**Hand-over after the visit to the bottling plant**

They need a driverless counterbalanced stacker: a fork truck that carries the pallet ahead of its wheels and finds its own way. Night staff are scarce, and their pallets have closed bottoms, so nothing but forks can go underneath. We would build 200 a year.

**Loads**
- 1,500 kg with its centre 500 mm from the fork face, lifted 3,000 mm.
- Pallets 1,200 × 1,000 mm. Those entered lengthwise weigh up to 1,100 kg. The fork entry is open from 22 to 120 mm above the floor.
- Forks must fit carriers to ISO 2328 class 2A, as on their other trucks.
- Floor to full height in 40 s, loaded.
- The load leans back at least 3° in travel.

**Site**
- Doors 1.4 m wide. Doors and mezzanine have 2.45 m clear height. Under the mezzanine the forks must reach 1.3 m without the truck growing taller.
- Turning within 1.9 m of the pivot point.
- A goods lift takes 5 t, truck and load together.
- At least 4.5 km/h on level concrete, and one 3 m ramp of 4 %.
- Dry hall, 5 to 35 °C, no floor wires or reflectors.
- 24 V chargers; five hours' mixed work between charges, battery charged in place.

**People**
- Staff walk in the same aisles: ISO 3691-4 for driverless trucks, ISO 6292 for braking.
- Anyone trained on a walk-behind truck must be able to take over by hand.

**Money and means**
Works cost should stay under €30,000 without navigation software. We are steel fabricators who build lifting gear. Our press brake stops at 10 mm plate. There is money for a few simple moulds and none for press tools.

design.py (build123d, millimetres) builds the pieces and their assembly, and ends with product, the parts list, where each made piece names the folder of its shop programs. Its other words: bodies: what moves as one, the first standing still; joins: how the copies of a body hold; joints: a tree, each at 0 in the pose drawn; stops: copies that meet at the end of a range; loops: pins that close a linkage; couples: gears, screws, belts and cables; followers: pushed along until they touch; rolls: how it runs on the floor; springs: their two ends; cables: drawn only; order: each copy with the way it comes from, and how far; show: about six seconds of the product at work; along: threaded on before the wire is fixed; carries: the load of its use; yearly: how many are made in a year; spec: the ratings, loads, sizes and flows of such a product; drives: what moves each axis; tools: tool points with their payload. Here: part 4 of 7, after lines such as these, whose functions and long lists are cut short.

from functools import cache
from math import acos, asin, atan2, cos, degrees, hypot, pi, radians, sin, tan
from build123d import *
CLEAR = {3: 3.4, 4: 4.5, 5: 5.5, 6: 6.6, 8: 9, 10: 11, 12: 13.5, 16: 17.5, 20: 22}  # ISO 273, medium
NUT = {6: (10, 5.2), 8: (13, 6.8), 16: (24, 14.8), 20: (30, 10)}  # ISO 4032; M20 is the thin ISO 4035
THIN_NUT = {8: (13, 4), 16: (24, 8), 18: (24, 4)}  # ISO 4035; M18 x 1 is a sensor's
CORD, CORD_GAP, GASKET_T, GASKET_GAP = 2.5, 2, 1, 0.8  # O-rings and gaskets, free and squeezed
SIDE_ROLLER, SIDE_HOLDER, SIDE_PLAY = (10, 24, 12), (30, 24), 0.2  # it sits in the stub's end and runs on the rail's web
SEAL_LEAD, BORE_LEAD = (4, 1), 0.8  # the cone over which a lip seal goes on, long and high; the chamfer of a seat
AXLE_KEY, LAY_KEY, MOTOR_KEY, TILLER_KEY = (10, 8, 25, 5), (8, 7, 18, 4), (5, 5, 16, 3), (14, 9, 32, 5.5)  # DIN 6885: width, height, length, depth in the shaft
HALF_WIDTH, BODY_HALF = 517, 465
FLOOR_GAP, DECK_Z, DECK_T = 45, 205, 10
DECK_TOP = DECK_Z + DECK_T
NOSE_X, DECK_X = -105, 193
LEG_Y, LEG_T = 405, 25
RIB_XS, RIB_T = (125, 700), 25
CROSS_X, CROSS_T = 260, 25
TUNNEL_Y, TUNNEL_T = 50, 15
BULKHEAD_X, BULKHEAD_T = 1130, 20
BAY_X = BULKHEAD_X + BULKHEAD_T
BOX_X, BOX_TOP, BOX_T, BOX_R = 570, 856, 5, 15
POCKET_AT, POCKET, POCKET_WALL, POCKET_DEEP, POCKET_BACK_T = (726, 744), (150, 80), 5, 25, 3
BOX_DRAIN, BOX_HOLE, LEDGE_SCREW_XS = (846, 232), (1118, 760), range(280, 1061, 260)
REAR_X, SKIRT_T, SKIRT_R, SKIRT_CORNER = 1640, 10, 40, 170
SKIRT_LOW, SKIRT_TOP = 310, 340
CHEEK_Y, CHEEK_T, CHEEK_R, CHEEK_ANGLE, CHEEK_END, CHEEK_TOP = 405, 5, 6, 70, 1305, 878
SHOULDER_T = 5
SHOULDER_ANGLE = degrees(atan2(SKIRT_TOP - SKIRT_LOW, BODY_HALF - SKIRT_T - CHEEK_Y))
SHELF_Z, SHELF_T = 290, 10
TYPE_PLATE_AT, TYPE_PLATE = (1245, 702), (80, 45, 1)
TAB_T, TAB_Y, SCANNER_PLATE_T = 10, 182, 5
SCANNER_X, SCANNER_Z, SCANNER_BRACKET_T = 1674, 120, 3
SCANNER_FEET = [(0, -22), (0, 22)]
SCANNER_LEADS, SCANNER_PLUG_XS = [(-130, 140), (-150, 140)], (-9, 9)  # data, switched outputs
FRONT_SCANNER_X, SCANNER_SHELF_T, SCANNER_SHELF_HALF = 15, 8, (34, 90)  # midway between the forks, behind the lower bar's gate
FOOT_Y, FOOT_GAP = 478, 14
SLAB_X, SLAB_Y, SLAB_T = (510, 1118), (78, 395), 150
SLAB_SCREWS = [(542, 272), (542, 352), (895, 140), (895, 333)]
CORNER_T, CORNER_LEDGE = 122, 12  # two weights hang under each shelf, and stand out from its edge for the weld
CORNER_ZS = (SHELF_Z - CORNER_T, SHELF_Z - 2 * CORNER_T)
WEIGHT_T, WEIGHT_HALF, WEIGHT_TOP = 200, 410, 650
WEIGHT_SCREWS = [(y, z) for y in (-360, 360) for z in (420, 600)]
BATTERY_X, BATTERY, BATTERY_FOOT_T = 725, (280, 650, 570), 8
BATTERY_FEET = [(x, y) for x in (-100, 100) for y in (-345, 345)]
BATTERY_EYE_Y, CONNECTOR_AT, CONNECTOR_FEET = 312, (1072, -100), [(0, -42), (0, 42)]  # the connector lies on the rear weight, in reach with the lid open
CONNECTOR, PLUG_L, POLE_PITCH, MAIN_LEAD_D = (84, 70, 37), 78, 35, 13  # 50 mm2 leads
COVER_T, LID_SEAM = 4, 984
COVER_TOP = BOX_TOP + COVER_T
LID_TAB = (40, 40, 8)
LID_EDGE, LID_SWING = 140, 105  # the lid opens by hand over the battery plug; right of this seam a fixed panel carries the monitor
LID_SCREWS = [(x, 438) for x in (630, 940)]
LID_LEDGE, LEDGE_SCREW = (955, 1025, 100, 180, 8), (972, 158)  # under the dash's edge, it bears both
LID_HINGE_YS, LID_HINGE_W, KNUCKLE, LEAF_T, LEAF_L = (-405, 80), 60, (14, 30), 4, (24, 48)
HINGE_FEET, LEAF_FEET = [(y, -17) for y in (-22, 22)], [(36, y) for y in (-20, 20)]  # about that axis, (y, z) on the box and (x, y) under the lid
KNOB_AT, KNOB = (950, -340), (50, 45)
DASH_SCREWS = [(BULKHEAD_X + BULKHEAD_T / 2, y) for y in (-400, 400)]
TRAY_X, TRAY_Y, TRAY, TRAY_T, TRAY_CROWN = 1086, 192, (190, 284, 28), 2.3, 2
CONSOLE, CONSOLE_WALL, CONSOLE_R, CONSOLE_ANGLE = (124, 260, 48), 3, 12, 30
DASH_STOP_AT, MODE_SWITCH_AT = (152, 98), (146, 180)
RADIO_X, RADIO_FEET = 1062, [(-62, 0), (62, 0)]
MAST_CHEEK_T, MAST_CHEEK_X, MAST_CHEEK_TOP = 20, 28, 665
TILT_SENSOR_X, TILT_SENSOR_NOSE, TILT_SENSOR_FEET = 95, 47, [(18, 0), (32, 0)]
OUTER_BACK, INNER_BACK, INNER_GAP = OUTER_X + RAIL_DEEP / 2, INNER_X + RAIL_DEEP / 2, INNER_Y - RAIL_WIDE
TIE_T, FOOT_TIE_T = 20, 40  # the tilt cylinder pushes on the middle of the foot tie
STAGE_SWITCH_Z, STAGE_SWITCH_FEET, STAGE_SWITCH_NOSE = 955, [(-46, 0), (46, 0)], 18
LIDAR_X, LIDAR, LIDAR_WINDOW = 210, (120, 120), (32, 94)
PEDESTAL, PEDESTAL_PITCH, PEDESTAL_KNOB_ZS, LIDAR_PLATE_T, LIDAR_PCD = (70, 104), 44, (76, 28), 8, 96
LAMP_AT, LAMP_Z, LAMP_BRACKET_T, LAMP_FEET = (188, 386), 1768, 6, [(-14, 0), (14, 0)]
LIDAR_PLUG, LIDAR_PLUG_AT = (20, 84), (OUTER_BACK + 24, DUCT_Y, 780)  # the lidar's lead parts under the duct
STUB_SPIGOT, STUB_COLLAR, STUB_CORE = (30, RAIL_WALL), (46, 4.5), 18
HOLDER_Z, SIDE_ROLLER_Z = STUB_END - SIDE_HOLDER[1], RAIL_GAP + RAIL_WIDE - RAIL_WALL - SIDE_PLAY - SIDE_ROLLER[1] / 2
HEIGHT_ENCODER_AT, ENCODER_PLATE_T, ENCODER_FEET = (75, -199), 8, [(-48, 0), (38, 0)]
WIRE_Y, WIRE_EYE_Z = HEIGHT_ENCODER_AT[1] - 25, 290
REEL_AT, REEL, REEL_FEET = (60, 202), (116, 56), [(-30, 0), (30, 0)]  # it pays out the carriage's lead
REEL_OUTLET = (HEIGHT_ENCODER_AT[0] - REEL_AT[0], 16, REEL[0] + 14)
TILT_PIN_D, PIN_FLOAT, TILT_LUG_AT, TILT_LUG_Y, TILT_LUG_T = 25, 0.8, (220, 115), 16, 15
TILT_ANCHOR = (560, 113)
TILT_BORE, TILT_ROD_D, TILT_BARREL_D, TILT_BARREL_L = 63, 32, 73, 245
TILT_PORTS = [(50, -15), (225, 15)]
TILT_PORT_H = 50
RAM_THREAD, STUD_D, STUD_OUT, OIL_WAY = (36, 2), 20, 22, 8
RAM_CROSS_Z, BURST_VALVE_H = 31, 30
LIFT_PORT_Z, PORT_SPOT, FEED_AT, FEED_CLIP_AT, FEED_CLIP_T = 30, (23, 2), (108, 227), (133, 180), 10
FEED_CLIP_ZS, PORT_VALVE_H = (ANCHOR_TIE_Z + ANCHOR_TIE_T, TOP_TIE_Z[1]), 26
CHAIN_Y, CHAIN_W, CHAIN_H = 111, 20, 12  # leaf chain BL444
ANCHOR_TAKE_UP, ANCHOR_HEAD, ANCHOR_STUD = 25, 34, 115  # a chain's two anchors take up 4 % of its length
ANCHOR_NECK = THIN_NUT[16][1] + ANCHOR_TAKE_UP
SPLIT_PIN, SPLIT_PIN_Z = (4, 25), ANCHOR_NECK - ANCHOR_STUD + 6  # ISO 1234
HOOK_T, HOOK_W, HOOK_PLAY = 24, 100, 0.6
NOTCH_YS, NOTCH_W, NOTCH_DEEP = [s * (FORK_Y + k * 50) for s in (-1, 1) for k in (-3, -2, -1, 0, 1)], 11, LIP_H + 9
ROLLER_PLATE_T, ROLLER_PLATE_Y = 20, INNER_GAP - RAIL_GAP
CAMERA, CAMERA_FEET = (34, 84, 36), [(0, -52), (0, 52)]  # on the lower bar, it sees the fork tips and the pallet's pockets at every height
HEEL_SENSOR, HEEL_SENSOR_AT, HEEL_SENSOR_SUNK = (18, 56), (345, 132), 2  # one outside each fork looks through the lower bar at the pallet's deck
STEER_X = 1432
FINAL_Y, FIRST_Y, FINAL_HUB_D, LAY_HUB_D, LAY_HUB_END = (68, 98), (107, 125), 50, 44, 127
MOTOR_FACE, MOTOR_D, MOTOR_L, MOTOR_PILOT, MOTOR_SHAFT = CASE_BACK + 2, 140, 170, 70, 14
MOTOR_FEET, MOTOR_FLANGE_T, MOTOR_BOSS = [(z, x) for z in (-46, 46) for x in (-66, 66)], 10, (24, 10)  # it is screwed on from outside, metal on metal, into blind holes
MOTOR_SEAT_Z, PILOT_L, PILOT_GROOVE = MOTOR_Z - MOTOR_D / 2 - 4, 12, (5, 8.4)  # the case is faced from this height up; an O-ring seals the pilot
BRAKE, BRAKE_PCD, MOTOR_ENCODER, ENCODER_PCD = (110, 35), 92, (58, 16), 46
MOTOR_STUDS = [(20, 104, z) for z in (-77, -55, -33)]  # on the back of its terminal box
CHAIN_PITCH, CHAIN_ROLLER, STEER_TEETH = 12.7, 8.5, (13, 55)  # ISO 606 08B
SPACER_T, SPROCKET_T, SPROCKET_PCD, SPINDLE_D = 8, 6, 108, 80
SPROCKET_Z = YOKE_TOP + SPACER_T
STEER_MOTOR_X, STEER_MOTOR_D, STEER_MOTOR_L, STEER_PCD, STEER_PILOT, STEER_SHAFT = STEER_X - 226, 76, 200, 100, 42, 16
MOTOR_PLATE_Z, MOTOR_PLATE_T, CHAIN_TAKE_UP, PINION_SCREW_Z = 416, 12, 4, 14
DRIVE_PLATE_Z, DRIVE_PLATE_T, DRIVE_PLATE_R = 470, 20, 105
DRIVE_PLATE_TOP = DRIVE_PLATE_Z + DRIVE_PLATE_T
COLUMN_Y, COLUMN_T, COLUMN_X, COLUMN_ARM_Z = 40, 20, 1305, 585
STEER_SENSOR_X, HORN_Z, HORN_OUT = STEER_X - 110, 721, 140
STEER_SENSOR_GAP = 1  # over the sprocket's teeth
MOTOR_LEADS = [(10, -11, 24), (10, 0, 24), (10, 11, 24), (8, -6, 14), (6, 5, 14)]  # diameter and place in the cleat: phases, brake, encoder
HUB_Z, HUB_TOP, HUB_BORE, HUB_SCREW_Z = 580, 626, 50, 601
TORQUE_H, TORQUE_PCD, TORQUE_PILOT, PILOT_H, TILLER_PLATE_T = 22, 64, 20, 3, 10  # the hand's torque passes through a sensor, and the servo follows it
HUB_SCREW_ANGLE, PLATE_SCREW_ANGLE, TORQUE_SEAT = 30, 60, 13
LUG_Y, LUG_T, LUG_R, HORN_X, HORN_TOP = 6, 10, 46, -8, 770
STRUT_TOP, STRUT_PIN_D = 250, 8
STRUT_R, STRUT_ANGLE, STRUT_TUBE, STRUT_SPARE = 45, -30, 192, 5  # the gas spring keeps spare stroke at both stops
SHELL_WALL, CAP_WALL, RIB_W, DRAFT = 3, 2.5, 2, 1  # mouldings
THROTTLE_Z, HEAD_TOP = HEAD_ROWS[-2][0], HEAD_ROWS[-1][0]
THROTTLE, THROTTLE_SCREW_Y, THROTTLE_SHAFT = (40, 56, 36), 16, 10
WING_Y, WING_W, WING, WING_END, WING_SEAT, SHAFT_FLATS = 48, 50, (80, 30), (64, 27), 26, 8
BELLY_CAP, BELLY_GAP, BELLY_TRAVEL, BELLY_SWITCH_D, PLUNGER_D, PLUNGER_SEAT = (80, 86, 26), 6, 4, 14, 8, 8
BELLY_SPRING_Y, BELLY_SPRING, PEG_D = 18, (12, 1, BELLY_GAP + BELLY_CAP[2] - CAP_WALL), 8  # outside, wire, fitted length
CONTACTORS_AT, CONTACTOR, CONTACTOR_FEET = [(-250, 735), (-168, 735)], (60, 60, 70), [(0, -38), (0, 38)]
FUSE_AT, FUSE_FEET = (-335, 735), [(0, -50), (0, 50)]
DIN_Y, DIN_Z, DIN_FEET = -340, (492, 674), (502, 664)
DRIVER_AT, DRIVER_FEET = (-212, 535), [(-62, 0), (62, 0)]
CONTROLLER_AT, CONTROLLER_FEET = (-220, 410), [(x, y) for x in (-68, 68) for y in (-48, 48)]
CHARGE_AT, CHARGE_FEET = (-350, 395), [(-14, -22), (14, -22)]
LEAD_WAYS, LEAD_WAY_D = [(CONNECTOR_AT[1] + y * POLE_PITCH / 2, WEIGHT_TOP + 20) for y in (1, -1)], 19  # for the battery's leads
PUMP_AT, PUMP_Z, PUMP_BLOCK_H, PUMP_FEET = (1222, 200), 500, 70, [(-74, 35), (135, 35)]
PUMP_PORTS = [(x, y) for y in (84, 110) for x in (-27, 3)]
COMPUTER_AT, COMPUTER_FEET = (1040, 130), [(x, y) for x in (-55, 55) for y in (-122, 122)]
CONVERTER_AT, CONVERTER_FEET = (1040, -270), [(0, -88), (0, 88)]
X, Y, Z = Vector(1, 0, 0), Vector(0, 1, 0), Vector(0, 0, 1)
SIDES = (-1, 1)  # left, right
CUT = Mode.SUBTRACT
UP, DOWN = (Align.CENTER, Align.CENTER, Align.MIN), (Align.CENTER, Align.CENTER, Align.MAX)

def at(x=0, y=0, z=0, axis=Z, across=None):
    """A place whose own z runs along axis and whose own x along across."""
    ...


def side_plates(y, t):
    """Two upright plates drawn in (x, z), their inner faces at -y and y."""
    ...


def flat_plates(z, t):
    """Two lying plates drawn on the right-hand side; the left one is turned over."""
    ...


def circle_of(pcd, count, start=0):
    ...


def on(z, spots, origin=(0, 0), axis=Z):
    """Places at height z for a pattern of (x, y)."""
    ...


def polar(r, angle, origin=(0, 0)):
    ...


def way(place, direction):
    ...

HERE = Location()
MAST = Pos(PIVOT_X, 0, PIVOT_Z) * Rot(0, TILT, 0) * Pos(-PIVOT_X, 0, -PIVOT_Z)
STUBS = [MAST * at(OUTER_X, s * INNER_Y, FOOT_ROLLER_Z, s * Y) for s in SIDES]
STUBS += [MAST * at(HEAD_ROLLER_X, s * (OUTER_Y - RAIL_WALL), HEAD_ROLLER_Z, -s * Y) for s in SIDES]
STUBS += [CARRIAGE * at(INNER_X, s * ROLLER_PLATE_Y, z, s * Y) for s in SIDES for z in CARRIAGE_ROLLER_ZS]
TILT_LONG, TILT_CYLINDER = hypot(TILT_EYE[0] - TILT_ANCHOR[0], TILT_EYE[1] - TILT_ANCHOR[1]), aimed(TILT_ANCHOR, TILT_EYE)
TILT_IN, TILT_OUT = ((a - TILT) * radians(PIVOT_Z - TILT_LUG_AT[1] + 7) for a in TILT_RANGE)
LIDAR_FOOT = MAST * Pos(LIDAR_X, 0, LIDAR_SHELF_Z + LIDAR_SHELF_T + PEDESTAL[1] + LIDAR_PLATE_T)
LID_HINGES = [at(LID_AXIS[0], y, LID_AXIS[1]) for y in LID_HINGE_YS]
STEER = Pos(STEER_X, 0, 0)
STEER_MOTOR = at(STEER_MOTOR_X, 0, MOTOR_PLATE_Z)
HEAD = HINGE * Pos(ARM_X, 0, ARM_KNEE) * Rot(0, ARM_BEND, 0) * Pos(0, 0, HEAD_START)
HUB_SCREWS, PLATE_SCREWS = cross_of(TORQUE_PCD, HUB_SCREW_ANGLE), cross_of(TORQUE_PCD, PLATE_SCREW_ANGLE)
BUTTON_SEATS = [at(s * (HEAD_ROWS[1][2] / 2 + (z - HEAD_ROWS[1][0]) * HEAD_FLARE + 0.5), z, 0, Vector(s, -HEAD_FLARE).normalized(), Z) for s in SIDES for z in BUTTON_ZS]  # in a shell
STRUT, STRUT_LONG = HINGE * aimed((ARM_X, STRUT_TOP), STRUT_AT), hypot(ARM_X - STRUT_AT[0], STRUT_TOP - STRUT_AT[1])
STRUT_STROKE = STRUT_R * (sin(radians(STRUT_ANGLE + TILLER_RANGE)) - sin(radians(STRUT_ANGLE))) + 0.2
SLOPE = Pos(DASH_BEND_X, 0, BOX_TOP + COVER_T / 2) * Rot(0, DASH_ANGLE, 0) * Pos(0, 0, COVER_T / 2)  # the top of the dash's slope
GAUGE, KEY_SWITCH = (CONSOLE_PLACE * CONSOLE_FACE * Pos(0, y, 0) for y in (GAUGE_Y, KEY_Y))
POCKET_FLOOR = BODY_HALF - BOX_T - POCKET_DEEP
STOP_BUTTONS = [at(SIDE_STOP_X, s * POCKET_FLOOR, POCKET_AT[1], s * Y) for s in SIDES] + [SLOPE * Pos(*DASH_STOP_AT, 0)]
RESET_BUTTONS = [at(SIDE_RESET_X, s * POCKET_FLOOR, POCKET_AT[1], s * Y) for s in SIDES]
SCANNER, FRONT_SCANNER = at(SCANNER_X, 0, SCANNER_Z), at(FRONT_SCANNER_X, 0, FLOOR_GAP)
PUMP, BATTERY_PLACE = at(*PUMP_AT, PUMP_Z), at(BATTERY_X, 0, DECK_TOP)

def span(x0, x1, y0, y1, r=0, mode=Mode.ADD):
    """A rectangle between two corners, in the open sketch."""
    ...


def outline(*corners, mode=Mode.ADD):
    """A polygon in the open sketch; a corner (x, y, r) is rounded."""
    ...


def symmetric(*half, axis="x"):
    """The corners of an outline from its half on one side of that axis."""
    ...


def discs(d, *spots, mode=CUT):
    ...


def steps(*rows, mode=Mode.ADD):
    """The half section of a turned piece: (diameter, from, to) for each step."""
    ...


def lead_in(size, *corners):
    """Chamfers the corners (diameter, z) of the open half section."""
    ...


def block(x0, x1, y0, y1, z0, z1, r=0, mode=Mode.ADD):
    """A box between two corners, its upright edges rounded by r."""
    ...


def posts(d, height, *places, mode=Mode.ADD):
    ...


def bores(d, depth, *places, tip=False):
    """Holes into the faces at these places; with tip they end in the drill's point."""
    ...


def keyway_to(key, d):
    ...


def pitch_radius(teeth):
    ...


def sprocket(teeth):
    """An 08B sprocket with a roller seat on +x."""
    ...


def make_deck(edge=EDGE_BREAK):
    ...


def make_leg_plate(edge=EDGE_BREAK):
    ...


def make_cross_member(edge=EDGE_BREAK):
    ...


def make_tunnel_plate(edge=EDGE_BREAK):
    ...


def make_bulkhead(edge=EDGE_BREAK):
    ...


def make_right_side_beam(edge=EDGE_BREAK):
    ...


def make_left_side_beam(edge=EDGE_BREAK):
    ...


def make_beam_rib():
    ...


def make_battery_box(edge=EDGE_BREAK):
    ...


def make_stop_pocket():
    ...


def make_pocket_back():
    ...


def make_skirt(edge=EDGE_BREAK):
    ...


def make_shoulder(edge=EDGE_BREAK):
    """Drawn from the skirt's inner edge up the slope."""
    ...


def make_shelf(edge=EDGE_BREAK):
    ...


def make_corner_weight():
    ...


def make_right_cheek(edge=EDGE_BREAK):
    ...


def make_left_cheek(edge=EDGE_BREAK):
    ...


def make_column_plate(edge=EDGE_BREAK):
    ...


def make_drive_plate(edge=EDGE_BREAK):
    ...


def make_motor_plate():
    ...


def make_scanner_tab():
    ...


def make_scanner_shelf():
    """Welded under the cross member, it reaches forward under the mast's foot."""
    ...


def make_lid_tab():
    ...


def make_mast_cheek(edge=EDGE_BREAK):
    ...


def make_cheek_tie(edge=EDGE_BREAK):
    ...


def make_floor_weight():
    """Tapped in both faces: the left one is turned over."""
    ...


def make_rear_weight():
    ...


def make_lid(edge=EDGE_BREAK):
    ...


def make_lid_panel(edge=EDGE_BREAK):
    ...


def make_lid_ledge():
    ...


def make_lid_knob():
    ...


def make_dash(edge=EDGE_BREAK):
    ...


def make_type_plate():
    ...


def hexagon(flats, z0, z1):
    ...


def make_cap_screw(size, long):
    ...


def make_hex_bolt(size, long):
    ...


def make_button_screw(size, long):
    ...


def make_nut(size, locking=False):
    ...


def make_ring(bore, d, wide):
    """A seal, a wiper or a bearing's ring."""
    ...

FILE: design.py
@cache
def make_pipe_clip():
    with BuildPart() as clip:
        with BuildSketch():
            SlotArc(Edge.make_line(FEED_AT, FEED_CLIP_AT), 18)
            discs(10, FEED_AT)
            discs(CLEAR[6], FEED_CLIP_AT)
        extrude(amount=FEED_CLIP_T)
    return clip.part


@cache
def make_tyre(bore, d, wide):
    with BuildPart() as tyre:
        with BuildSketch(Plane.XZ):
            outline((bore / 2, 0), (d / 2, 1, 5), (d / 2, wide - 1, 5), (bore / 2, wide))
        revolve(axis=Axis.Z)
    return tyre.part


@cache
def make_standoff(size, flats, long, stud):
    with BuildPart() as post:
        hexagon(flats, 0, long)
        posts(size, stud, at(z=-stud))
        bores(size, min(2.5 * size, long - 2), at(z=long))
    return post.part


@cache
def make_tip_stop():
    with BuildPart() as stop:
        with BuildSketch(Plane.XZ):
            steps((50, FOOT_GAP - FLOOR_GAP, 0), (12, 0, 20))
            lead_in(4, (50, FOOT_GAP - FLOOR_GAP))
        revolve(axis=Axis.Z)
    return stop.part


@cache
def make_chain_anchor():
    with BuildPart() as anchor:
        posts(16, ANCHOR_STUD, at(z=ANCHOR_NECK - ANCHOR_STUD))
        block(-8, 8, -CHAIN_W / 2, CHAIN_W / 2, ANCHOR_NECK, ANCHOR_NECK + ANCHOR_HEAD, 2)
        posts(6, CHAIN_W + 4, at(0, -CHAIN_W / 2 - 2, ANCHOR_NECK + ANCHOR_HEAD - 8, Y))
        bores(SPLIT_PIN[0], 16, at(0, 8, SPLIT_PIN_Z, Y))
    return anchor.part


@cache
def make_split_pin():
    """Through a 16 stud along Z, with its legs spread."""
    d, long = SPLIT_PIN[0] - 0.3, SPLIT_PIN[1]
    with BuildPart() as pin:
        posts(d, 19, at(z=-10))
        with Locations(at(z=-11.7, axis=Y)):
            Torus(2.7, 0.9)
        block(16 - long, long - 16, -d / 2, d / 2, 8, 8 + d / 2)
    return pin.part


@cache
def make_fork_latch():
    with BuildPart() as latch:
        with BuildSketch(Plane.XZ):
            steps((10, -HOOK_T - NOTCH_DEEP + 1, 0), (12, -HOOK_T + 2, 0), (18, 0, 6), (8, 6, 10), (24, 10, 20))
            lead_in(2, (24, 20))
        revolve(axis=Axis.Z)
    return latch.part


@cache
def make_wire_eye():
    with BuildPart() as eye:
        posts(6, 12, at(z=-12))
        hexagon(10, 0, 8)
        posts(6, 12, at(z=8))
    return eye.part


@cache
def make_oil_cap(elbow):
    """A cap nut for an M20 x 1.5 stud; as an elbow it has a spout along -y."""
    with BuildPart() as cap:
        hexagon(27, 0, 22)
        if elbow:
            posts(14, 24, at(0, 0, 15, -Y))
            bores(OIL_WAY, 24 + OIL_WAY / 2, at(0, -24, 15, -Y))
            bores(OIL_WAY + 2, 15, at(axis=-Z))
        bores(STUD_D, STUD_OUT - NUT[STUD_D][1], at(axis=-Z))
    return cap.part


@cache
def make_burst_valve():
    with BuildPart() as valve:
        hexagon(24, 0, BURST_VALVE_H - 8)
        posts(18, BURST_VALVE_H, HERE)
        bores(STUD_D, STUD_OUT - NUT[STUD_D][1], at(axis=-Z))
        bores(OIL_WAY, BURST_VALVE_H, at(axis=-Z))
    return valve.part


@cache
def make_port_union():
    with BuildPart() as union:
        posts(14, 10, at(z=-10))
        hexagon(19, 0, 20)
        bores(OIL_WAY, 30, at(z=20))
    return union.part


@cache
def make_port_valve():
    with BuildPart() as valve:
        posts(14, 10, at(z=-10))
        hexagon(19, 0, PORT_VALVE_H)
        bores(14, 12, at(z=PORT_VALVE_H))
        bores(OIL_WAY, PORT_VALVE_H + 10, at(z=PORT_VALVE_H))
    return valve.part


@cache
def make_nipple(size, long):
    """A grease nipple or a breather, with so much thread."""
    with BuildPart() as nipple:
        posts(size, long, at(z=-long))
        hexagon(size + 2, 0, 3)
        posts(size, 9, HERE)
        chamfer(nipple.edges().sort_by(Axis.Z)[-1], 1.5)
    return nipple.part

@cache
def make_side_holder():
    (d, high), (pin, roller, wide) = SIDE_HOLDER, SIDE_ROLLER
    centre = SIDE_ROLLER_Z - HOLDER_Z
    with BuildPart() as holder:
        Cylinder(d / 2, high, align=UP)
        block(-wide / 2 - 0.1, wide / 2 + 0.1, -d / 2, d / 2, centre - roller / 2 - 0.4, high, mode=CUT)
        posts(pin - 0.04, wide + 2, at(-wide / 2 - 1, 0, centre, X))
    return holder.part


@cache
def make_star_knob(neck):
    with BuildPart() as knob:
        with BuildSketch(Plane.XZ):
            steps((8, -14, 0), (16, 0, neck), (36, neck, neck + 18))
            lead_in(3, (36, neck), (36, neck + 18))
        revolve(axis=Axis.Z)
        bores(12, 18, *on(neck + 18, circle_of(42, 5)))
    return knob.part


@cache
def make_hinge_base():
    """About the lid's axis, which is y."""
    (d, middle), half = KNUCKLE, LID_HINGE_W / 2
    with BuildPart() as base:
        block(LEAF_T, 2 * LEAF_T, -half, half, -LEAF_L[0], 0)
        posts(d, LID_HINGE_W, at(0, -half, 0, Y))
        block(-d, d, -middle / 2 - 0.1, middle / 2 + 0.1, -d / 2 - 1, d, mode=CUT)
        posts(d / 2, LID_HINGE_W, at(0, -half, 0, Y))
        bores(CLEAR[5], LEAF_T, *[at(LEAF_T, y, z, -X) for y, z in HINGE_FEET])
    return base.part


@cache
def make_hinge_leaf():
    """Its tail meets the base when the lid is open."""
    (d, middle), half = KNUCKLE, LID_HINGE_W / 2
    with BuildPart() as leaf:
        with BuildSketch(Plane.XZ):
            Circle(d / 2)
            span(0, LEAF_L[1], LEAF_T, 2 * LEAF_T)
            with Locations(Rot(0, 0, -LID_SWING)):
                with Locations((0.5, -8)):
                    Rectangle(2 * LEAF_T - 1, 16)
            Circle(d / 4 + 0.02, mode=CUT)
        extrude(amount=middle / 2, both=True)
        block(LEAF_L[1] / 2, LEAF_L[1], -half, half, LEAF_T, 2 * LEAF_T, 4)
        bores(CLEAR[6], LEAF_T, *on(2 * LEAF_T, LEAF_FEET))
    return leaf.part


# ---------------------------------------------------------------- bought drives
@cache
def make_tilt_barrel():
    with BuildPart() as barrel:
        posts(TILT_BARREL_D, TILT_BARREL_L - 20, at(z=20))
        posts(46, 2 * TUNNEL_Y - 1, at(0.5 - TUNNEL_Y, axis=X))
        for z, x in TILT_PORTS:
            block(x - 10, x + 10, -TILT_PORT_H - 10, -25, z - 12, z + 12)
        bores(TILT_PIN_D, 2 * TUNNEL_Y, at(TUNNEL_Y, axis=X))
        bores(TILT_ROD_D + 0.1, 60, at(z=TILT_BARREL_L))
        posts(TILT_BORE, 40 + TILT_OUT - TILT_IN, at(z=150 + TILT_IN), mode=CUT)
    return barrel.part


@cache
def make_tilt_rod():
    with BuildPart() as rod:
        posts(TILT_BORE - 0.1, 40, at(z=150))
        posts(TILT_ROD_D, TILT_LONG - 190 - 30, at(z=190))
        block(0.5 - TILT_LUG_Y, TILT_LUG_Y - 0.5, -16, 16, TILT_LONG - 34, TILT_LONG)
        posts(48, 2 * TILT_LUG_Y - 1, at(0.5 - TILT_LUG_Y, 0, TILT_LONG, X))
        bores(TILT_PIN_D, 2 * TILT_LUG_Y, at(TILT_LUG_Y, 0, TILT_LONG, X))
    return rod.part


@cache
def make_motor_housing():
    """Along Z, its flange face at z = 0; x is up and y rearward."""
    with BuildPart() as motor:
        with BuildSketch(Plane.XZ):
            steps((MOTOR_D - 12, -MOTOR_L, 0), (MOTOR_D, -22, 0), (MOTOR_D, -MOTOR_L, 22 - MOTOR_L), (MOTOR_PILOT - 0.04, 0, PILOT_L))
            steps((20.1, -MOTOR_L, PILOT_L), (80.6, 30 - MOTOR_L, -30), mode=CUT)
            span(MOTOR_PILOT / 2 - CORD_GAP, MOTOR_PILOT / 2, *PILOT_GROOVE, mode=CUT)
            lead_in(3, (MOTOR_D, -MOTOR_L))
            lead_in(BORE_LEAD, (MOTOR_PILOT, PILOT_L))
        revolve(axis=Axis.Z)
        with BuildSketch():
            RectangleRounded(*[2 * (v + MOTOR_FLANGE_T) for v in MOTOR_FEET[-1]], MOTOR_FLANGE_T)
            discs(MOTOR_PILOT, (0, 0))
            discs(CLEAR[8], *MOTOR_FEET)
        extrude(amount=-MOTOR_FLANGE_T)
        with BuildSketch(Plane.XY.offset(-22)):
            with PolarLocations(MOTOR_D / 2 - 4, 20):
                Rectangle(7, 4)
        extrude(amount=44 - MOTOR_L)
        block(-36, 36, 55, 104, -85, -25, 6)
        posts(14, 8, *[at(*stud, Y) for stud in MOTOR_STUDS])
        bores(6, 14, *on(-MOTOR_L, circle_of(BRAKE_PCD, 3), axis=-Z))
    return motor.part


@cache
def make_motor_rotor():
    shoulder, end = FIRST_Y[0] - 1 - MOTOR_FACE, FIRST_Y[1] + 1 - MOTOR_FACE
    wide, high, long, deep = MOTOR_KEY
    with BuildPart() as rotor:
        with BuildSketch(Plane.XZ):
            steps((6, -MOTOR_L - BRAKE[1] - 10, 0), (20, -MOTOR_L - 14, shoulder), (80, 30.5 - MOTOR_L, -30.5), (MOTOR_SHAFT + 0.02, shoulder, end))
            lead_in(0.5, (MOTOR_SHAFT, end))
        revolve(axis=Axis.Z)
        block(0, MOTOR_SHAFT / 2 + high - deep, -wide / 2, wide / 2, shoulder, shoulder + long)
        block(0, 12.5, -3, 3, -MOTOR_L - 13, -MOTOR_L - 1)
    return rotor.part


@cache
def make_brake_magnet():
    d, high = BRAKE
    with BuildPart() as brake:
        with BuildSketch(Plane.XZ):
            steps((d, 0, high))
            steps((76, 0, 15), (12, 0, high), mode=CUT)
            lead_in(3, (d, high))
        revolve(axis=Axis.Z)
        with Locations(*on(high, circle_of(BRAKE_PCD, 3))):
            CounterBoreHole(CLEAR[6] / 2, 5.5, 7)
        bores(3, 8, *on(high, circle_of(ENCODER_PCD, 2, 90)))
    return brake.part


@cache
def make_brake_disc():
    with BuildPart() as disc:
        with BuildSketch(Plane.XY.offset(0.3)):
            Circle(37)
            discs(20, (0, 0))
            span(0, 12.8, -3, 3, mode=CUT)
        extrude(amount=14.4)
    return disc.part


@cache
def make_motor_encoder():
    d, high = MOTOR_ENCODER
    with BuildPart() as encoder:
        Cylinder(d / 2, high, align=UP)
        fillet(encoder.edges().sort_by(Axis.Z)[-1], 3)
        bores(6.5, 12, at(axis=-Z))
        with Locations(*on(high, circle_of(ENCODER_PCD, 2, 90))):
            CounterBoreHole(CLEAR[3] / 2, 3.1, 6)
    return encoder.part


@cache
def make_steering_gearbox():
    with BuildPart() as gearbox:
        with BuildSketch(Plane.XZ):
            steps((STEER_MOTOR_D, -70, 0), (STEER_PILOT, 0, 5))
            steps((STEER_SHAFT + 0.1, -40, 5), mode=CUT)
        revolve(axis=Axis.Z)
        with BuildSketch():
            RectangleRounded(86, 86, 7)
            with Locations(*circle_of(STEER_PCD, 4, 45)):  # the slots set the chain's tension
                SlotCenterToCenter(CHAIN_TAKE_UP, CLEAR[6], mode=CUT)
            discs(STEER_PILOT, (0, 0))
        extrude(amount=-8)
    return gearbox.part


@cache
def make_steering_adapter():
    with BuildPart() as adapter:
        posts(STEER_MOTOR_D, 14, at(z=-84))
    return adapter.part


@cache
def make_steering_servo():
    with BuildPart() as servo:
        with BuildSketch(Plane.XZ):
            steps((STEER_MOTOR_D, 25 - STEER_MOTOR_L, -84), (60, -STEER_MOTOR_L, -84))
            lead_in(3, (STEER_MOTOR_D, 25 - STEER_MOTOR_L), (60, -STEER_MOTOR_L))
        revolve(axis=Axis.Z)
        posts(16, 14, at(0, -STEER_MOTOR_D / 2 + 2, -150, -Y))
    return servo.part


@cache
def make_steering_shaft():
    seat = SPROCKET_Z - MOTOR_PLATE_Z
    with BuildPart() as shaft:
        posts(STEER_SHAFT, seat + 60, at(z=-40))
        block(0, keyway_to(MOTOR_KEY, STEER_SHAFT) - 0.3, -2.5, 2.5, seat, seat + 18)
    return shaft.part


@cache
def make_steering_pinion():
    teeth = sprocket(STEER_TEETH[0])
    with BuildPart() as pinion:
        with BuildSketch():
            add(teeth)
        extrude(amount=SPROCKET_T)
        posts(34, 20, HERE)
        with BuildSketch():
            Circle((STEER_SHAFT + 0.02) / 2)
            span(0, keyway_to(MOTOR_KEY, STEER_SHAFT), -2.5, 2.5)
        extrude(amount=20, mode=CUT)
        bores(5, 17, at(17, 0, PINION_SCREW_Z, X))
    return pinion.part


@cache
def make_steering_chain():
    """72 links about the steering axis."""
    small, large = (pitch_radius(z) for z in STEER_TEETH)
    centre = STEER_MOTOR_X - STEER_X
    rear = [Vector(polar(large, 360 * k / STEER_TEETH[1])) for k in range(18)]
    front = [Vector(polar(small, 180 - 360 * k / STEER_TEETH[0], (centre, 0))) for k in (2, 1, 0)]
    lean = 90 + degrees(asin((large - small) / -centre))
    a, b = Vector(polar(large, lean)), Vector(polar(small, lean, (centre, 0)))
    run = [a + (b - a).normalized() * (CHAIN_PITCH * k - (a - rear[-1]).length) for k in range(1, 17)]
    half = rear + run + front
    pins = half + [Vector(p.X, -p.Y) for p in half[-2:0:-1]]
    with BuildPart() as chain:
        with BuildSketch(Plane.XY.offset(-2.5), Plane.XY.offset(SPROCKET_T + 0.9)):
            discs(11.8, *pins, mode=Mode.ADD)
            with Locations(*[Location((p + q) / 2, degrees(atan2((q - p).Y, (q - p).X))) for p, q in zip(pins, pins[1:] + pins[:1])]):
                Rectangle(CHAIN_PITCH, 8)
        extrude(amount=1.6)
        posts(CHAIN_ROLLER, SPROCKET_T + 2, *[at(p.X, p.Y, -1) for p in pins])
    return chain.part


@cache
def make_strut_tube():
    with BuildPart() as strut:
        posts(16, 10, at(-5, axis=X))
        posts(8, 14, HERE)
        posts(18, STRUT_TUBE - 12, at(z=12))
        bores(STRUT_PIN_D + 0.1, 10, at(5, axis=X))
        bores(8.1, 20, at(z=STRUT_TUBE))
        bores(15, 6 + STRUT_STROKE + 2 * STRUT_SPARE, at(z=STRUT_TUBE - 12))
    return strut.part


@cache
def make_strut_rod():
    piston = STRUT_TUBE - 12 - STRUT_SPARE
    with BuildPart() as rod:
        posts(14.9, 6, at(z=piston - 6))
        posts(8, STRUT_LONG - piston, at(z=piston))
        posts(16, 2 * LUG_Y - 1, at(0.5 - LUG_Y, 0, STRUT_LONG, X))
        bores(STRUT_PIN_D + 0.1, 2 * LUG_Y, at(LUG_Y, 0, STRUT_LONG, X))
    return rod.part


@cache
def make_throttle_case():
    with BuildPart() as case:
        Box(*THROTTLE)
        fillet(case.edges().filter_by(Axis.Z), 2)
        bores(THROTTLE_SHAFT + 0.1, THROTTLE[1], at(0, THROTTLE[1] / 2, 0, Y))
        bores(4, 11, *[at(x * THROTTLE[0] / 2, y * THROTTLE_SCREW_Y, 0, x * X) for x in SIDES for y in SIDES])
    return case.part


@cache
def make_throttle_shaft():
    end = WING_Y + WING_SEAT
    with BuildPart() as shaft:
        Cylinder(THROTTLE_SHAFT / 2, 2 * end)
        for z0, z1 in ((-end, -WING_Y), (WING_Y, end)):
            block(-6, 6, SHAFT_FLATS / 2, 6, z0, z1, mode=CUT)
            block(-6, 6, -6, -SHAFT_FLATS / 2, z0, z1, mode=CUT)
        bores(4, 10, at(z=end), at(z=-end, axis=-Z))
    return shaft.part


@cache
def make_belly_switch():
    with BuildPart() as switch:
        posts(BELLY_SWITCH_D, 14, at(z=-14))
        posts(BELLY_SWITCH_D + 4, 2, HERE, at(z=-SHELL_WALL - 2.3))
        bores(PLUNGER_D + 0.1, 10 + BELLY_TRAVEL, at(z=2))
        bores(PLUNGER_D + 2.2, 2 + BELLY_TRAVEL, at(z=-6))
    return switch.part


@cache
def make_belly_plunger():
    top = BELLY_GAP + PLUNGER_SEAT
    with BuildPart() as plunger:
        with BuildSketch(Plane.XZ):
            steps((PLUNGER_D + 2, -8, -6), (PLUNGER_D, -6, top))
            lead_in(3, (PLUNGER_D, top))
        revolve(axis=Axis.Z)
    return plunger.part


@cache
def make_torque_sensor():
    with BuildPart() as sensor:
        with BuildSketch(Plane.XZ):
            steps((HUB_BORE - 0.04, -PILOT_H, 0), (SPINDLE_D, 0, TORQUE_H), (TORQUE_PILOT - 0.04, TORQUE_H, TORQUE_H + PILOT_H))
            lead_in(0.5, (HUB_BORE, -PILOT_H), (TORQUE_PILOT, TORQUE_H + PILOT_H), (SPINDLE_D, 0), (SPINDLE_D, TORQUE_H))
        revolve(axis=Axis.Z)
        with Locations(*on(TORQUE_H, HUB_SCREWS)):
            CounterBoreHole(CLEAR[8] / 2, 7, TORQUE_H - TORQUE_SEAT)
        bores(8, 13, *on(TORQUE_H, PLATE_SCREWS))
    return sensor.part


@cache
def make_tiller_switch():
    with BuildPart() as switch:
        posts(8, 20, HERE)
    return switch.part


@cache
def make_thin_nut(size):
    flats, high = THIN_NUT[size]
    with BuildPart() as nut:
        hexagon(flats, 0, high)
        bores(size, high, at(z=high))
    return nut.part


@cache
def make_pump_block():
    wall = BAY_X - PUMP_AT[0]
    with BuildPart() as manifold:
        block(wall, 55, -55, 55, 0, PUMP_BLOCK_H, 4)
        block(wall, wall + 12, -88, 149, 10, PUMP_BLOCK_H - 10)
        block(wall + 12, 25, 55, 122, 0, PUMP_BLOCK_H, 3)
        posts(32, 45, *[at(25, 100, z, X) for z in (18, 52)], at(25, 72, 35, X), at(-20, 90, PUMP_BLOCK_H))  # solenoids
        posts(18, 14, *on(-14, PUMP_PORTS))
        posts(22, 20, at(55, -20, 35, X))  # lowers the forks by hand
        bores(CLEAR[10], 12, *[at(wall + 12, y, z, X) for y, z in PUMP_FEET])
    return manifold.part


@cache
def make_pump_motor():
    with BuildPart() as motor:
        with BuildSketch(Plane.XZ):
            steps((114, PUMP_BLOCK_H, 270), (96, 270, 282))
            lead_in(4, (114, 270), (96, 282))
        revolve(axis=Axis.Z)
        posts(14, 16, *[at(x, -48, 165, -Y) for x in (14, 36)])
    return motor.part


@cache
def make_oil_tank():
    with BuildPart() as tank:
        block(-66, 64, -88, 72, -300, 0, 30)
        fillet(tank.faces().sort_by(Axis.Z)[0].edges(), 15)
        posts(30, 18, at(60, 0, -30, X))
    return tank.part


# ---------------------------------------------------------------- bought electrics, on their mounting face at z = 0
def flanged_unit(body, flange, feet, t, size=5):
    """A housing (x, y, height) on a flange (x, y) with holes."""
    block(-flange[0] / 2, flange[0] / 2, -flange[1] / 2, flange[1] / 2, 0, t, 3)
    block(-body[0] / 2, body[0] / 2, -body[1] / 2, body[1] / 2, t, body[2], 4)
    bores(CLEAR[size], t, *on(t, feet))


@cache
def make_battery():
    long, wide, high = BATTERY
    with BuildPart() as battery:
        flanged_unit(BATTERY, (long, wide + 80), BATTERY_FEET, BATTERY_FOOT_T, 8)
        posts(36, 14, *on(high, [(x, y) for x in (-70, 50) for y in range(-260, 261, 104)]))
        for y, _ in LEAD_WAYS:
            block(100, 130, y - 10, y + 10, high, high + 24)
        with BuildSketch(Plane.XZ.offset(BATTERY_EYE_Y - 5), Plane.XZ.offset(-BATTERY_EYE_Y - 5)):  # lifting eyes
            outline(*symmetric((40, high), (24, high + 56, 22), axis="y"))
            discs(28, (0, high + 28))
        extrude(amount=10)
    return battery.part


@cache
def make_contactor():
    with BuildPart() as contactor:
        flanged_unit(CONTACTOR, (40, 92), CONTACTOR_FEET, 3)
        posts(16, 12, *on(CONTACTOR[2], [(0, -16), (0, 16)]))
    return contactor.part


@cache
def make_fuse():
    with BuildPart() as fuse:
        flanged_unit((34, 84, 30), (34, 116), FUSE_FEET, 4)
        posts(13, 14, *on(30, [(0, -30), (0, 30)]))
    return fuse.part


@cache
def make_din_rail():
    with BuildPart() as rail:  # IEC 60715, 35 x 7.5
        with BuildSketch(Plane.XZ):
            outline(*symmetric((13.5, 0), (13.5, 6.5), (17.5, 6.5), (17.5, 7.5), (12.5, 7.5), (12.5, 1), axis="y"))
        extrude(amount=DIN_Z[0] - DIN_Z[1])
        bores(CLEAR[5], 1, *on(1, [(0, z - DIN_Z[0]) for z in DIN_FEET]))
    return rail.part


@cache
def make_din_module(wide, high):
    with BuildPart() as module:
        with BuildSketch(Plane.XZ):
            outline(*symmetric((42, 3), (42, high - 22), (22, high - 22), (22, high), axis="y"))
            span(-17.5, 17.5, 6.5, 7.5, mode=CUT)
            span(-16, 16, 3, 7.5, mode=CUT)
        extrude(amount=wide / 2, both=True)
        block(-5, 5, -4, 4, high, high + 6)
    return module.part


@cache
def make_steering_driver():
    with BuildPart() as driver:
        flanged_unit((108, 72, 36), (138, 72), DRIVER_FEET, 3)
        block(-48, 48, -8, 8, 36, 46)
    return driver.part


@cache
def make_traction_controller():
    with BuildPart() as controller:
        flanged_unit((120, 108, 46), (152, 112), CONTROLLER_FEET, 5)
        posts(14, 10, *on(46, [(x, 34) for x in range(-44, 45, 22)]))
        block(-36, 36, -34, -10, 46, 58, 3)
    return controller.part


@cache
def make_battery_socket():
    long, wide, high = CONNECTOR
    with BuildPart() as socket_half:
        flanged_unit(CONNECTOR, (30, wide + 30), CONNECTOR_FEET, 3)
        block(-long / 2, 20 - long / 2, 8 - wide / 2, wide / 2 - 8, 9, high - 6, mode=CUT)
    return socket_half.part


@cache
def make_battery_plug():
    """Drawn where it sits in its socket."""
    long, wide, high = CONNECTOR
    with BuildPart() as plug:
        block(-long / 2 - PLUG_L, -long / 2, -wide / 2, wide / 2, 3, high, 4)
        block(-long / 2, 19 - long / 2, 8 - wide / 2, wide / 2 - 8, 9, high - 6)
        block(-long / 2 - PLUG_L + 6, -long / 2 - PLUG_L + 18, -28, 28, high, high + 24, 3)
    return plug.part


@cache
def make_charge_socket():
    with BuildPart() as inlet:
        flanged_unit((56, 40, 66), (56, 76), CHARGE_FEET, 4, 5)
        block(-28, 28, -10, 38, 4, 66, 4)
        block(-23, 23, 0, 24, 44, 66, 3, CUT)
        bores(11, 62, *on(66, CHARGE_FEET))
    return inlet.part


@cache
def make_computer():
    with BuildPart() as computer:
        flanged_unit((150, 224, 52), (150, 260), COMPUTER_FEET, 3)
        with BuildSketch(Plane.XY.offset(52)):
            with GridLocations(14, 0, 10, 1):
                Rectangle(3, 216)
        extrude(amount=14)
    return computer.part


@cache
def make_converter():
    with BuildPart() as converter:
        flanged_unit((96, 156, 40), (96, 192), CONVERTER_FEET, 3)
    return converter.part


@cache
def make_radio():
    with BuildPart() as radio:
        flanged_unit((110, 76, 38), (138, 40), RADIO_FEET, 3, 4)
        for x in (-38, 38):
            posts(14, 36, at(x, 0, 38))
            with Locations((x, 0, 74)):
                Sphere(7.5)
            posts(11, 145, Pos(x, 0, 74) * Rot(0, -17, 0))
    return radio.part


@cache
def make_monitor():
    screen = Pos(0, 0, 42) * Rot(15, 0, 0)
    with BuildPart() as monitor:
        block(-115, 100, -150, 90, 0, TRAY[2], 20)
        block(-40, 40, -12, 18, TRAY[2], 70, 5)
        with BuildSketch(Plane(screen * Rot(90, 0, 0))):
            span(-160, 160, 0, 245, 8)
        extrude(amount=11, both=True)
        with BuildSketch(Plane(screen * Rot(90, 0, 0)).offset(11)):
            span(-95, 95, 30, 170, 12)
        extrude(amount=10, taper=30)
        with BuildSketch(Plane(screen * Rot(90, 0, 0)).offset(-11)):
            span(-146, 146, 36, 231)
        extrude(amount=2, mode=CUT)
    return monitor.part


@cache
def make_keyboard():
    with BuildPart() as keyboard:
        block(-220, 220, -64, 64, 0, 16, 8)
        with BuildSketch(Plane.XY.offset(16)):
            with GridLocations(38, 23, 11, 5):
                Rectangle(35, 19)
        extrude(amount=6)
    return keyboard.part


@cache
def make_stop_button():
    with BuildPart() as button:
        with BuildSketch(Plane.XZ):
            steps((29, 0, 4), (22, -42, 0), (18, 4, 12))
            outline((0, 12), (19, 12), (19, 25, 7), (0, 27))
        revolve(axis=Axis.Z)
    return button.part


@cache
def make_panel_switch(grip):
    with BuildPart() as switch:
        posts(29, 6, HERE)
        posts(22, 32, at(z=-32))
        block(-11, 11, -grip / 2, grip / 2, 6, 8 + 60 / grip)
    return switch.part


@cache
def make_push_button(d, long, wall=0):
    """With a wall, its collar is drawn behind that wall."""
    with BuildPart() as button:
        with BuildSketch(Plane.XZ):
            steps((d, -long, 0), (d + 4, 0, 2.5), (d - 2, 2.5, 5))
            if wall:
                steps((d + 4, -wall - 2, -wall))
            lead_in(1, (d - 2, 5))
        revolve(axis=Axis.Z)
    return button.part


@cache
def make_lead_cleat():
    with BuildPart() as cleat:
        block(-10, 20, -10, 10, 0, 4, 3)
        block(14, 34, -22, 22, 0, 34, 3)
        bores(CLEAR[8], 4, at(z=4))
        for d, y, z in MOTOR_LEADS:
            bores(d, 20, at(34, y, z, X))
    return cleat.part


@cache
def make_panel_nut():
    return make_ring(22, 29, 6)


@cache
def make_gauge():
    with BuildPart() as gauge:
        with BuildSketch(Plane.XZ):
            steps((58, 0, 5), (52, -14, 0))
            steps((46, 3, 5), mode=CUT)
            lead_in(2, (58, 5))
        revolve(axis=Axis.Z)
    return gauge.part


@cache
def make_horn():
    with BuildPart() as horn:
        with BuildSketch(Plane.XZ):
            steps((8, -14, 0), (16, 0, HORN_OUT - 36), (44, HORN_OUT - 36, HORN_OUT - 16), (74, HORN_OUT - 16, HORN_OUT - 6), (50, HORN_OUT - 6, HORN_OUT))
            lead_in(3, (74, HORN_OUT - 6), (50, HORN_OUT))
        revolve(axis=Axis.Z)
    return horn.part


@cache
def make_steering_sensor():
    with BuildPart() as sensor:
        posts(12, 69, at(z=SPROCKET_Z + SPROCKET_T + STEER_SENSOR_GAP - DRIVE_PLATE_TOP))
        hexagon(17, 0, 4)
    return sensor.part


@cache
def make_tilt_sensor():
    with BuildPart() as sensor:
        block(-11, 39, -10, 10, 0, 3, 3)
        block(-11, 11, -10, 10, 3, 32, 3)
        bores(CLEAR[5], 3, *on(3, TILT_SENSOR_FEET))
        posts(18, 50, at(-TILT_SENSOR_NOSE, 0, 21, X))
    return sensor.part


@cache
def make_stage_switch():
    with BuildPart() as switch:
        flanged_unit((60, 18, 7), (114, 22), STAGE_SWITCH_FEET, 4, 8)
        posts(STAGE_SWITCH_NOSE, TIE_T + 1, at(axis=-Z))  # 3 behind its magnet while the inner mast is down; bare steel does not trip it
    return switch.part


@cache
def make_height_encoder():
    with BuildPart() as encoder:
        block(-55, 45, -28, 28, 0, 3, 3)
        block(-40, 30, -32, 28, 3, 78, 5)
        posts(10, 10, at(0, WIRE_Y - HEIGHT_ENCODER_AT[1], 78))
        posts(40, 36, at(-5, 28, 42, Y))
        bores(CLEAR[5], 3, *on(3, ENCODER_FEET))
    return encoder.part


@cache
def make_cable_reel():
    """Drum, spring and slip ring lie in its case, and the lead leaves through a roller guide on top."""
    (d, wide), (x, y, z) = REEL, REEL_OUTLET
    with BuildPart() as reel:
        block(-40, 40, -wide / 2, wide / 2, 0, d / 2, 4)
        posts(d, wide, at(0, -wide / 2, d / 2 + 2, Y))
        block(x - 14, x + 14, y - 10, y + 10, d / 2, z, 4)
        posts(16, 12, at(0, -wide / 2, d / 2 + 2, -Y))
        bores(6, 14, *on(0, REEL_FEET, axis=-Z))
    return reel.part


@cache
def make_lead_grip():
    """It takes the reel's pull off the carriage's lead."""
    reach = ROLLER_PLATE_Y - ROLLER_PLATE_T - REEL_AT[1] - REEL_OUTLET[1]
    with BuildPart() as grip:
        posts(6, 12, at(z=-12))
        hexagon(10, 0, reach - 6)
        posts(14, 24, at(0, -12, reach, Y))
        bores(6, 24, at(0, 12, reach, Y))
    return grip.part


@cache
def make_pallet_camera():
    """It looks along -x."""
    with BuildPart() as camera:
        flanged_unit(CAMERA, (CAMERA[0], CAMERA[1] + 34), CAMERA_FEET, 4)
        bores(18, 2, *[at(-CAMERA[0] / 2, y, 20, -X) for y in (-22, 22)])
        posts(12, 8, *[at(CAMERA[0] / 2, y, 20, X) for y in (-24, 0, 24)])
    return camera.part


@cache
def make_heel_sensor():
    with BuildPart() as sensor:
        posts(*HEEL_SENSOR, HERE)
        bores(HEEL_SENSOR[0] - 4, 1, at(axis=-Z))
    return sensor.part


@cache
def make_lidar_plug():
    d, long = LIDAR_PLUG
    with BuildPart() as plug:
        with BuildSketch(Plane.XZ):
            steps((d - 8, 0, long), (d, 8, long / 2 - 8), (d, long / 2 + 8, long - 8), (d + 2, long / 2 - 6, long / 2 + 6))
        revolve(axis=Axis.Z)
        block(OUTER_BACK - LIDAR_PLUG_AT[0], 0, -8, 8, 12, 32)  # its clip, on an adhesive base
    return plug.part


@cache
def make_lidar_body():
    d, high = LIDAR
    with BuildPart() as lidar:
        with BuildSketch(Plane.XZ):
            outline((0, 0), (d / 2, 0, 3), (d / 2, LIDAR_WINDOW[0]), (d / 2 - 4, LIDAR_WINDOW[0]), (d / 2 - 4, LIDAR_WINDOW[1]), (d / 2, LIDAR_WINDOW[1]), (d / 2, high, 12), (0, high))
        revolve(axis=Axis.Z)
        posts(14, 16, at(0, d / 2 - 4, 14, Y))
        bores(4, 9, *on(0, circle_of(LIDAR_PCD, 4), axis=-Z))
    return lidar.part


@cache
def make_lamp_base():
    with BuildPart() as base:
        posts(46, 48, HERE)
        bores(4, 9, *on(0, LAMP_FEET, axis=-Z))
    return base.part


@cache
def make_lamp_lens():
    with BuildPart() as lens:
        posts(46, 125, at(z=48))
        fillet(lens.edges().sort_by(Axis.Z)[-1], 8)
    return lens.part


@cache
def make_scanner_base():
    with BuildPart() as base:
        block(-30, 30, -30, 30, 0, 44, 12)
        posts(12, 12, *[at(x, -28, SCANNER_LEADS[0][1] - SCANNER_Z, -Y) for x in SCANNER_PLUG_XS])
        bores(4, 9, *on(0, SCANNER_FEET, axis=-Z))
    return base.part


@cache
def make_scanner_hood():
    with BuildPart() as hood:
        with BuildSketch(Plane.XZ):
            outline((0, 44), (26, 44), (30, 76), (30, 88, 5), (0, 88))
        revolve(axis=Axis.Z)
    return hood.part


# ---------------------------------------------------------------- assembly
TRUCK = Rot(0, 0, -90)  # the truck stands with its forks toward +y and its right-hand side toward +x


def turned(v):
    """A point or a direction of the truck, in the product's frame."""
    return way(TRUCK, Vector(v))


def placed(piece, *places):
    return [TRUCK * place * piece for place in places]


def within(frames, *places):
    """Every place in every frame."""
    return [frame * place for frame in (frames if isinstance(frames, list) else [frames]) for place in places]


def up(z):
    return Pos(0, 0, z)


def rails(x, y, z):
    return [MAST * at(x, s * y, z, Z, -s * X) for s in SIDES]


def shoulders():
    lean, y = radians(SHOULDER_ANGLE), BODY_HALF - SKIRT_T
    return [at(0, -y, SKIRT_LOW, Vector(0, -sin(lean), cos(lean))) * up(-SHOULDER_T), at(0, y, SKIRT_LOW, Vector(0, -sin(lean), -cos(lean)))]


def keyed(shaft, key, d, z):
    return shaft * Pos(d / 2 - key[3], 0, z)


LUG_PIN = MAST * at(TILT_LUG_AT[0], -TILT_LUG_Y - TILT_LUG_T, TILT_LUG_AT[1], Y)
ANCHOR_PIN = at(TILT_ANCHOR[0], -TUNNEL_Y - TUNNEL_T, TILT_ANCHOR[1], Y)
ROLLERS, SIDE_ROLLERS = within(STUBS, up(STUB_COLLAR[1])), within(STUBS, at(z=SIDE_ROLLER_Z, axis=X))
STEER_PINION = at(STEER_MOTOR_X, 0, SPROCKET_Z, Z, -X)
SPINDLE = STEER * Rot(0, 0, 90)  # its key faces the right-hand side
THROTTLE_PLACE, BELLY = HEAD * up(THROTTLE_Z), HEAD * up(HEAD_TOP)
BELLY_SPRINGS = [BELLY * Pos(0, s * BELLY_SPRING_Y, 0) for s in SIDES]
SHELLS = [HEAD * at(axis=s * X, across=s * Y) for s in SIDES]  # front, rear
HEAD_BUTTONS = within(SHELLS[1], *BUTTON_SEATS)
THROTTLE_SEATS = on(THROTTLE[0] / 2 + SHELL_WALL, [(s * THROTTLE_SCREW_Y, THROTTLE_Z) for s in SIDES])  # in a shell
SCANNER_WALL = at(REAR_X - SKIRT_T, axis=X)
MODE_SWITCH = SLOPE * Pos(*MODE_SWITCH_AT, 0)
PEDESTAL_KNOBS = [LIDAR_FOOT * at(0, -PEDESTAL[0] / 2, z - LIDAR_PLATE_T - PEDESTAL[1], -Y) for z in PEDESTAL_KNOB_ZS]
PANEL_NUTS = [button * up(-t - 6) for button, t in zip((*STOP_BUTTONS, KEY_SWITCH, MODE_SWITCH), (POCKET_BACK_T, POCKET_BACK_T, COVER_T, CONSOLE_WALL, COVER_T))]
PANEL_NUTS += within(RESET_BUTTONS, up(-POCKET_BACK_T - 6))

if __name__ == "__main__":
    assembly = Compound(children=[
        # frame
        TRUCK * up(DECK_Z) * make_deck(),  # Deck-1
        *placed(make_leg_plate(), *side_plates(LEG_Y, LEG_T)),  # Leg plate
        TRUCK * at(CROSS_X, axis=X) * make_cross_member(),  # Cross member-1
        *placed(make_tunnel_plate(), *side_plates(TUNNEL_Y, TUNNEL_T)),  # Tunnel plate

        TRUCK * at(BULKHEAD_X, axis=X) * make_bulkhead(),  # Bulkhead-1
        TRUCK * make_left_side_beam(),  # Left side beam-1
        TRUCK * make_right_side_beam(),  # Right side beam-1
        *placed(make_beam_rib(), *[p for x in RIB_XS for p in (at(x + RIB_T, axis=-X, across=-Y), at(x, axis=X))]),  # Beam rib
        TRUCK * make_battery_box(),  # Battery box-1
        *placed(make_stop_pocket(), *[at(POCKET_AT[0], s * POCKET_FLOOR, POCKET_AT[1], s * Y) for s in SIDES]),  # Stop pocket
        *placed(make_pocket_back(), *side_plates(POCKET_FLOOR - POCKET_BACK_T, POCKET_BACK_T)),  # Pocket back
        *placed(make_lid_tab(), *on(BOX_TOP - LID_TAB[2], LID_SCREWS)),  # Lid tab
        TRUCK * make_skirt(),  # Skirt-1
        *placed(make_shelf(), *flat_plates(SHELF_Z, SHELF_T)),  # Shelf
        *placed(make_shoulder(), *shoulders()),  # Shoulder
        TRUCK * make_left_cheek(),  # Left cheek-1
        TRUCK * make_right_cheek(),  # Right cheek-1
        *placed(make_scanner_tab(), at(REAR_X - SKIRT_T, -TAB_Y, 0, -X, -Y), at(REAR_X - SKIRT_T - TAB_T, TAB_Y, 0, X)),  # Scanner tab
        TRUCK * FRONT_SCANNER * up(-SCANNER_SHELF_T) * make_scanner_shelf(),  # Scanner shelf-1
        TRUCK * STEER * up(DRIVE_PLATE_Z) * make_drive_plate(),  # Drive plate-1
        *placed(make_column_plate(), *side_plates(COLUMN_Y, COLUMN_T)),  # Column plate
        TRUCK * STEER_MOTOR * make_motor_plate(),  # Motor plate-1
        *placed(make_mast_cheek(), *side_plates(LEG_Y, MAST_CHEEK_T)),  # Mast cheek
        TRUCK * at(DECK_X, axis=X) * make_cheek_tie(),  # Cheek tie-1
        *placed(make_tip_stop(), *[at(RIB_XS[0] + RIB_T / 2, s * FOOT_Y, FLOOR_GAP) for s in SIDES]),  # Tip stop
        TRUCK * at(TYPE_PLATE_AT[0], -CHEEK_Y, TYPE_PLATE_AT[1], -Y) * make_type_plate(),  # Type plate-1
        *placed(make_button_screw(8, 10), *on(DECK_TOP, [(x, s * FOOT_Y) for s in SIDES for x in LEDGE_SCREW_XS])),  # Ledge screw
        # counterweights, battery
        *placed(make_floor_weight(), *flat_plates(DECK_Z - SLAB_T, SLAB_T)),  # Floor weight
        *placed(make_hex_bolt(16, 35), *on(DECK_TOP, [(x, s * y) for s in SIDES for x, y in SLAB_SCREWS])),  # Floor weight bolt
        TRUCK * at(BULKHEAD_X - WEIGHT_T, axis=X) * make_rear_weight(),  # Rear weight-1
        *placed(make_hex_bolt(16, 45), *[at(BAY_X, y, z, X) for y, z in WEIGHT_SCREWS]),  # Rear weight bolt
        *placed(make_corner_weight(), *[place for z in CORNER_ZS for place in flat_plates(z, CORNER_T)]),  # Corner weight
        TRUCK * BATTERY_PLACE * make_battery(),  # Battery-1
        *placed(make_cap_screw(8, 16), *within(BATTERY_PLACE, *on(BATTERY_FOOT_T, BATTERY_FEET))),  # Battery screw
        # covers
        TRUCK * up(BOX_TOP) * make_lid(),  # Lid-1
        TRUCK * at(*KNOB_AT, COVER_TOP) * make_lid_knob(),  # Lid knob-1
        TRUCK * at(*KNOB_AT, BOX_TOP, -Z) * make_cap_screw(8, 16),  # Knob screw-1
        *placed(make_hinge_base(), *LID_HINGES),  # Lid hinge base
        *placed(make_hinge_leaf(), *LID_HINGES),  # Lid hinge leaf
        *placed(make_button_screw(5, 10), *within(LID_HINGES, *[at(LEAF_T, y, z, -X) for y, z in HINGE_FEET])),  # Lid hinge screw
        *placed(make_button_screw(6, 20), *within(LID_HINGES, *on(2 * LEAF_T + COVER_T, LEAF_FEET))),  # Leaf screw
        *placed(make_nut(6, locking=True), *within(LID_HINGES, *on(LEAF_T, LEAF_FEET, axis=-Z))),  # Leaf nut
        TRUCK * up(BOX_TOP) * make_lid_panel(),  # Lid panel-1
        TRUCK * up(BOX_TOP - LID_LEDGE[4]) * make_lid_ledge(),  # Lid ledge-1
        TRUCK * make_dash(),  # Dash-1
        *placed(make_button_screw(8, 12), *on(COVER_TOP, [*LID_SCREWS, LEDGE_SCREW, *DASH_SCREWS])),  # Cover screw
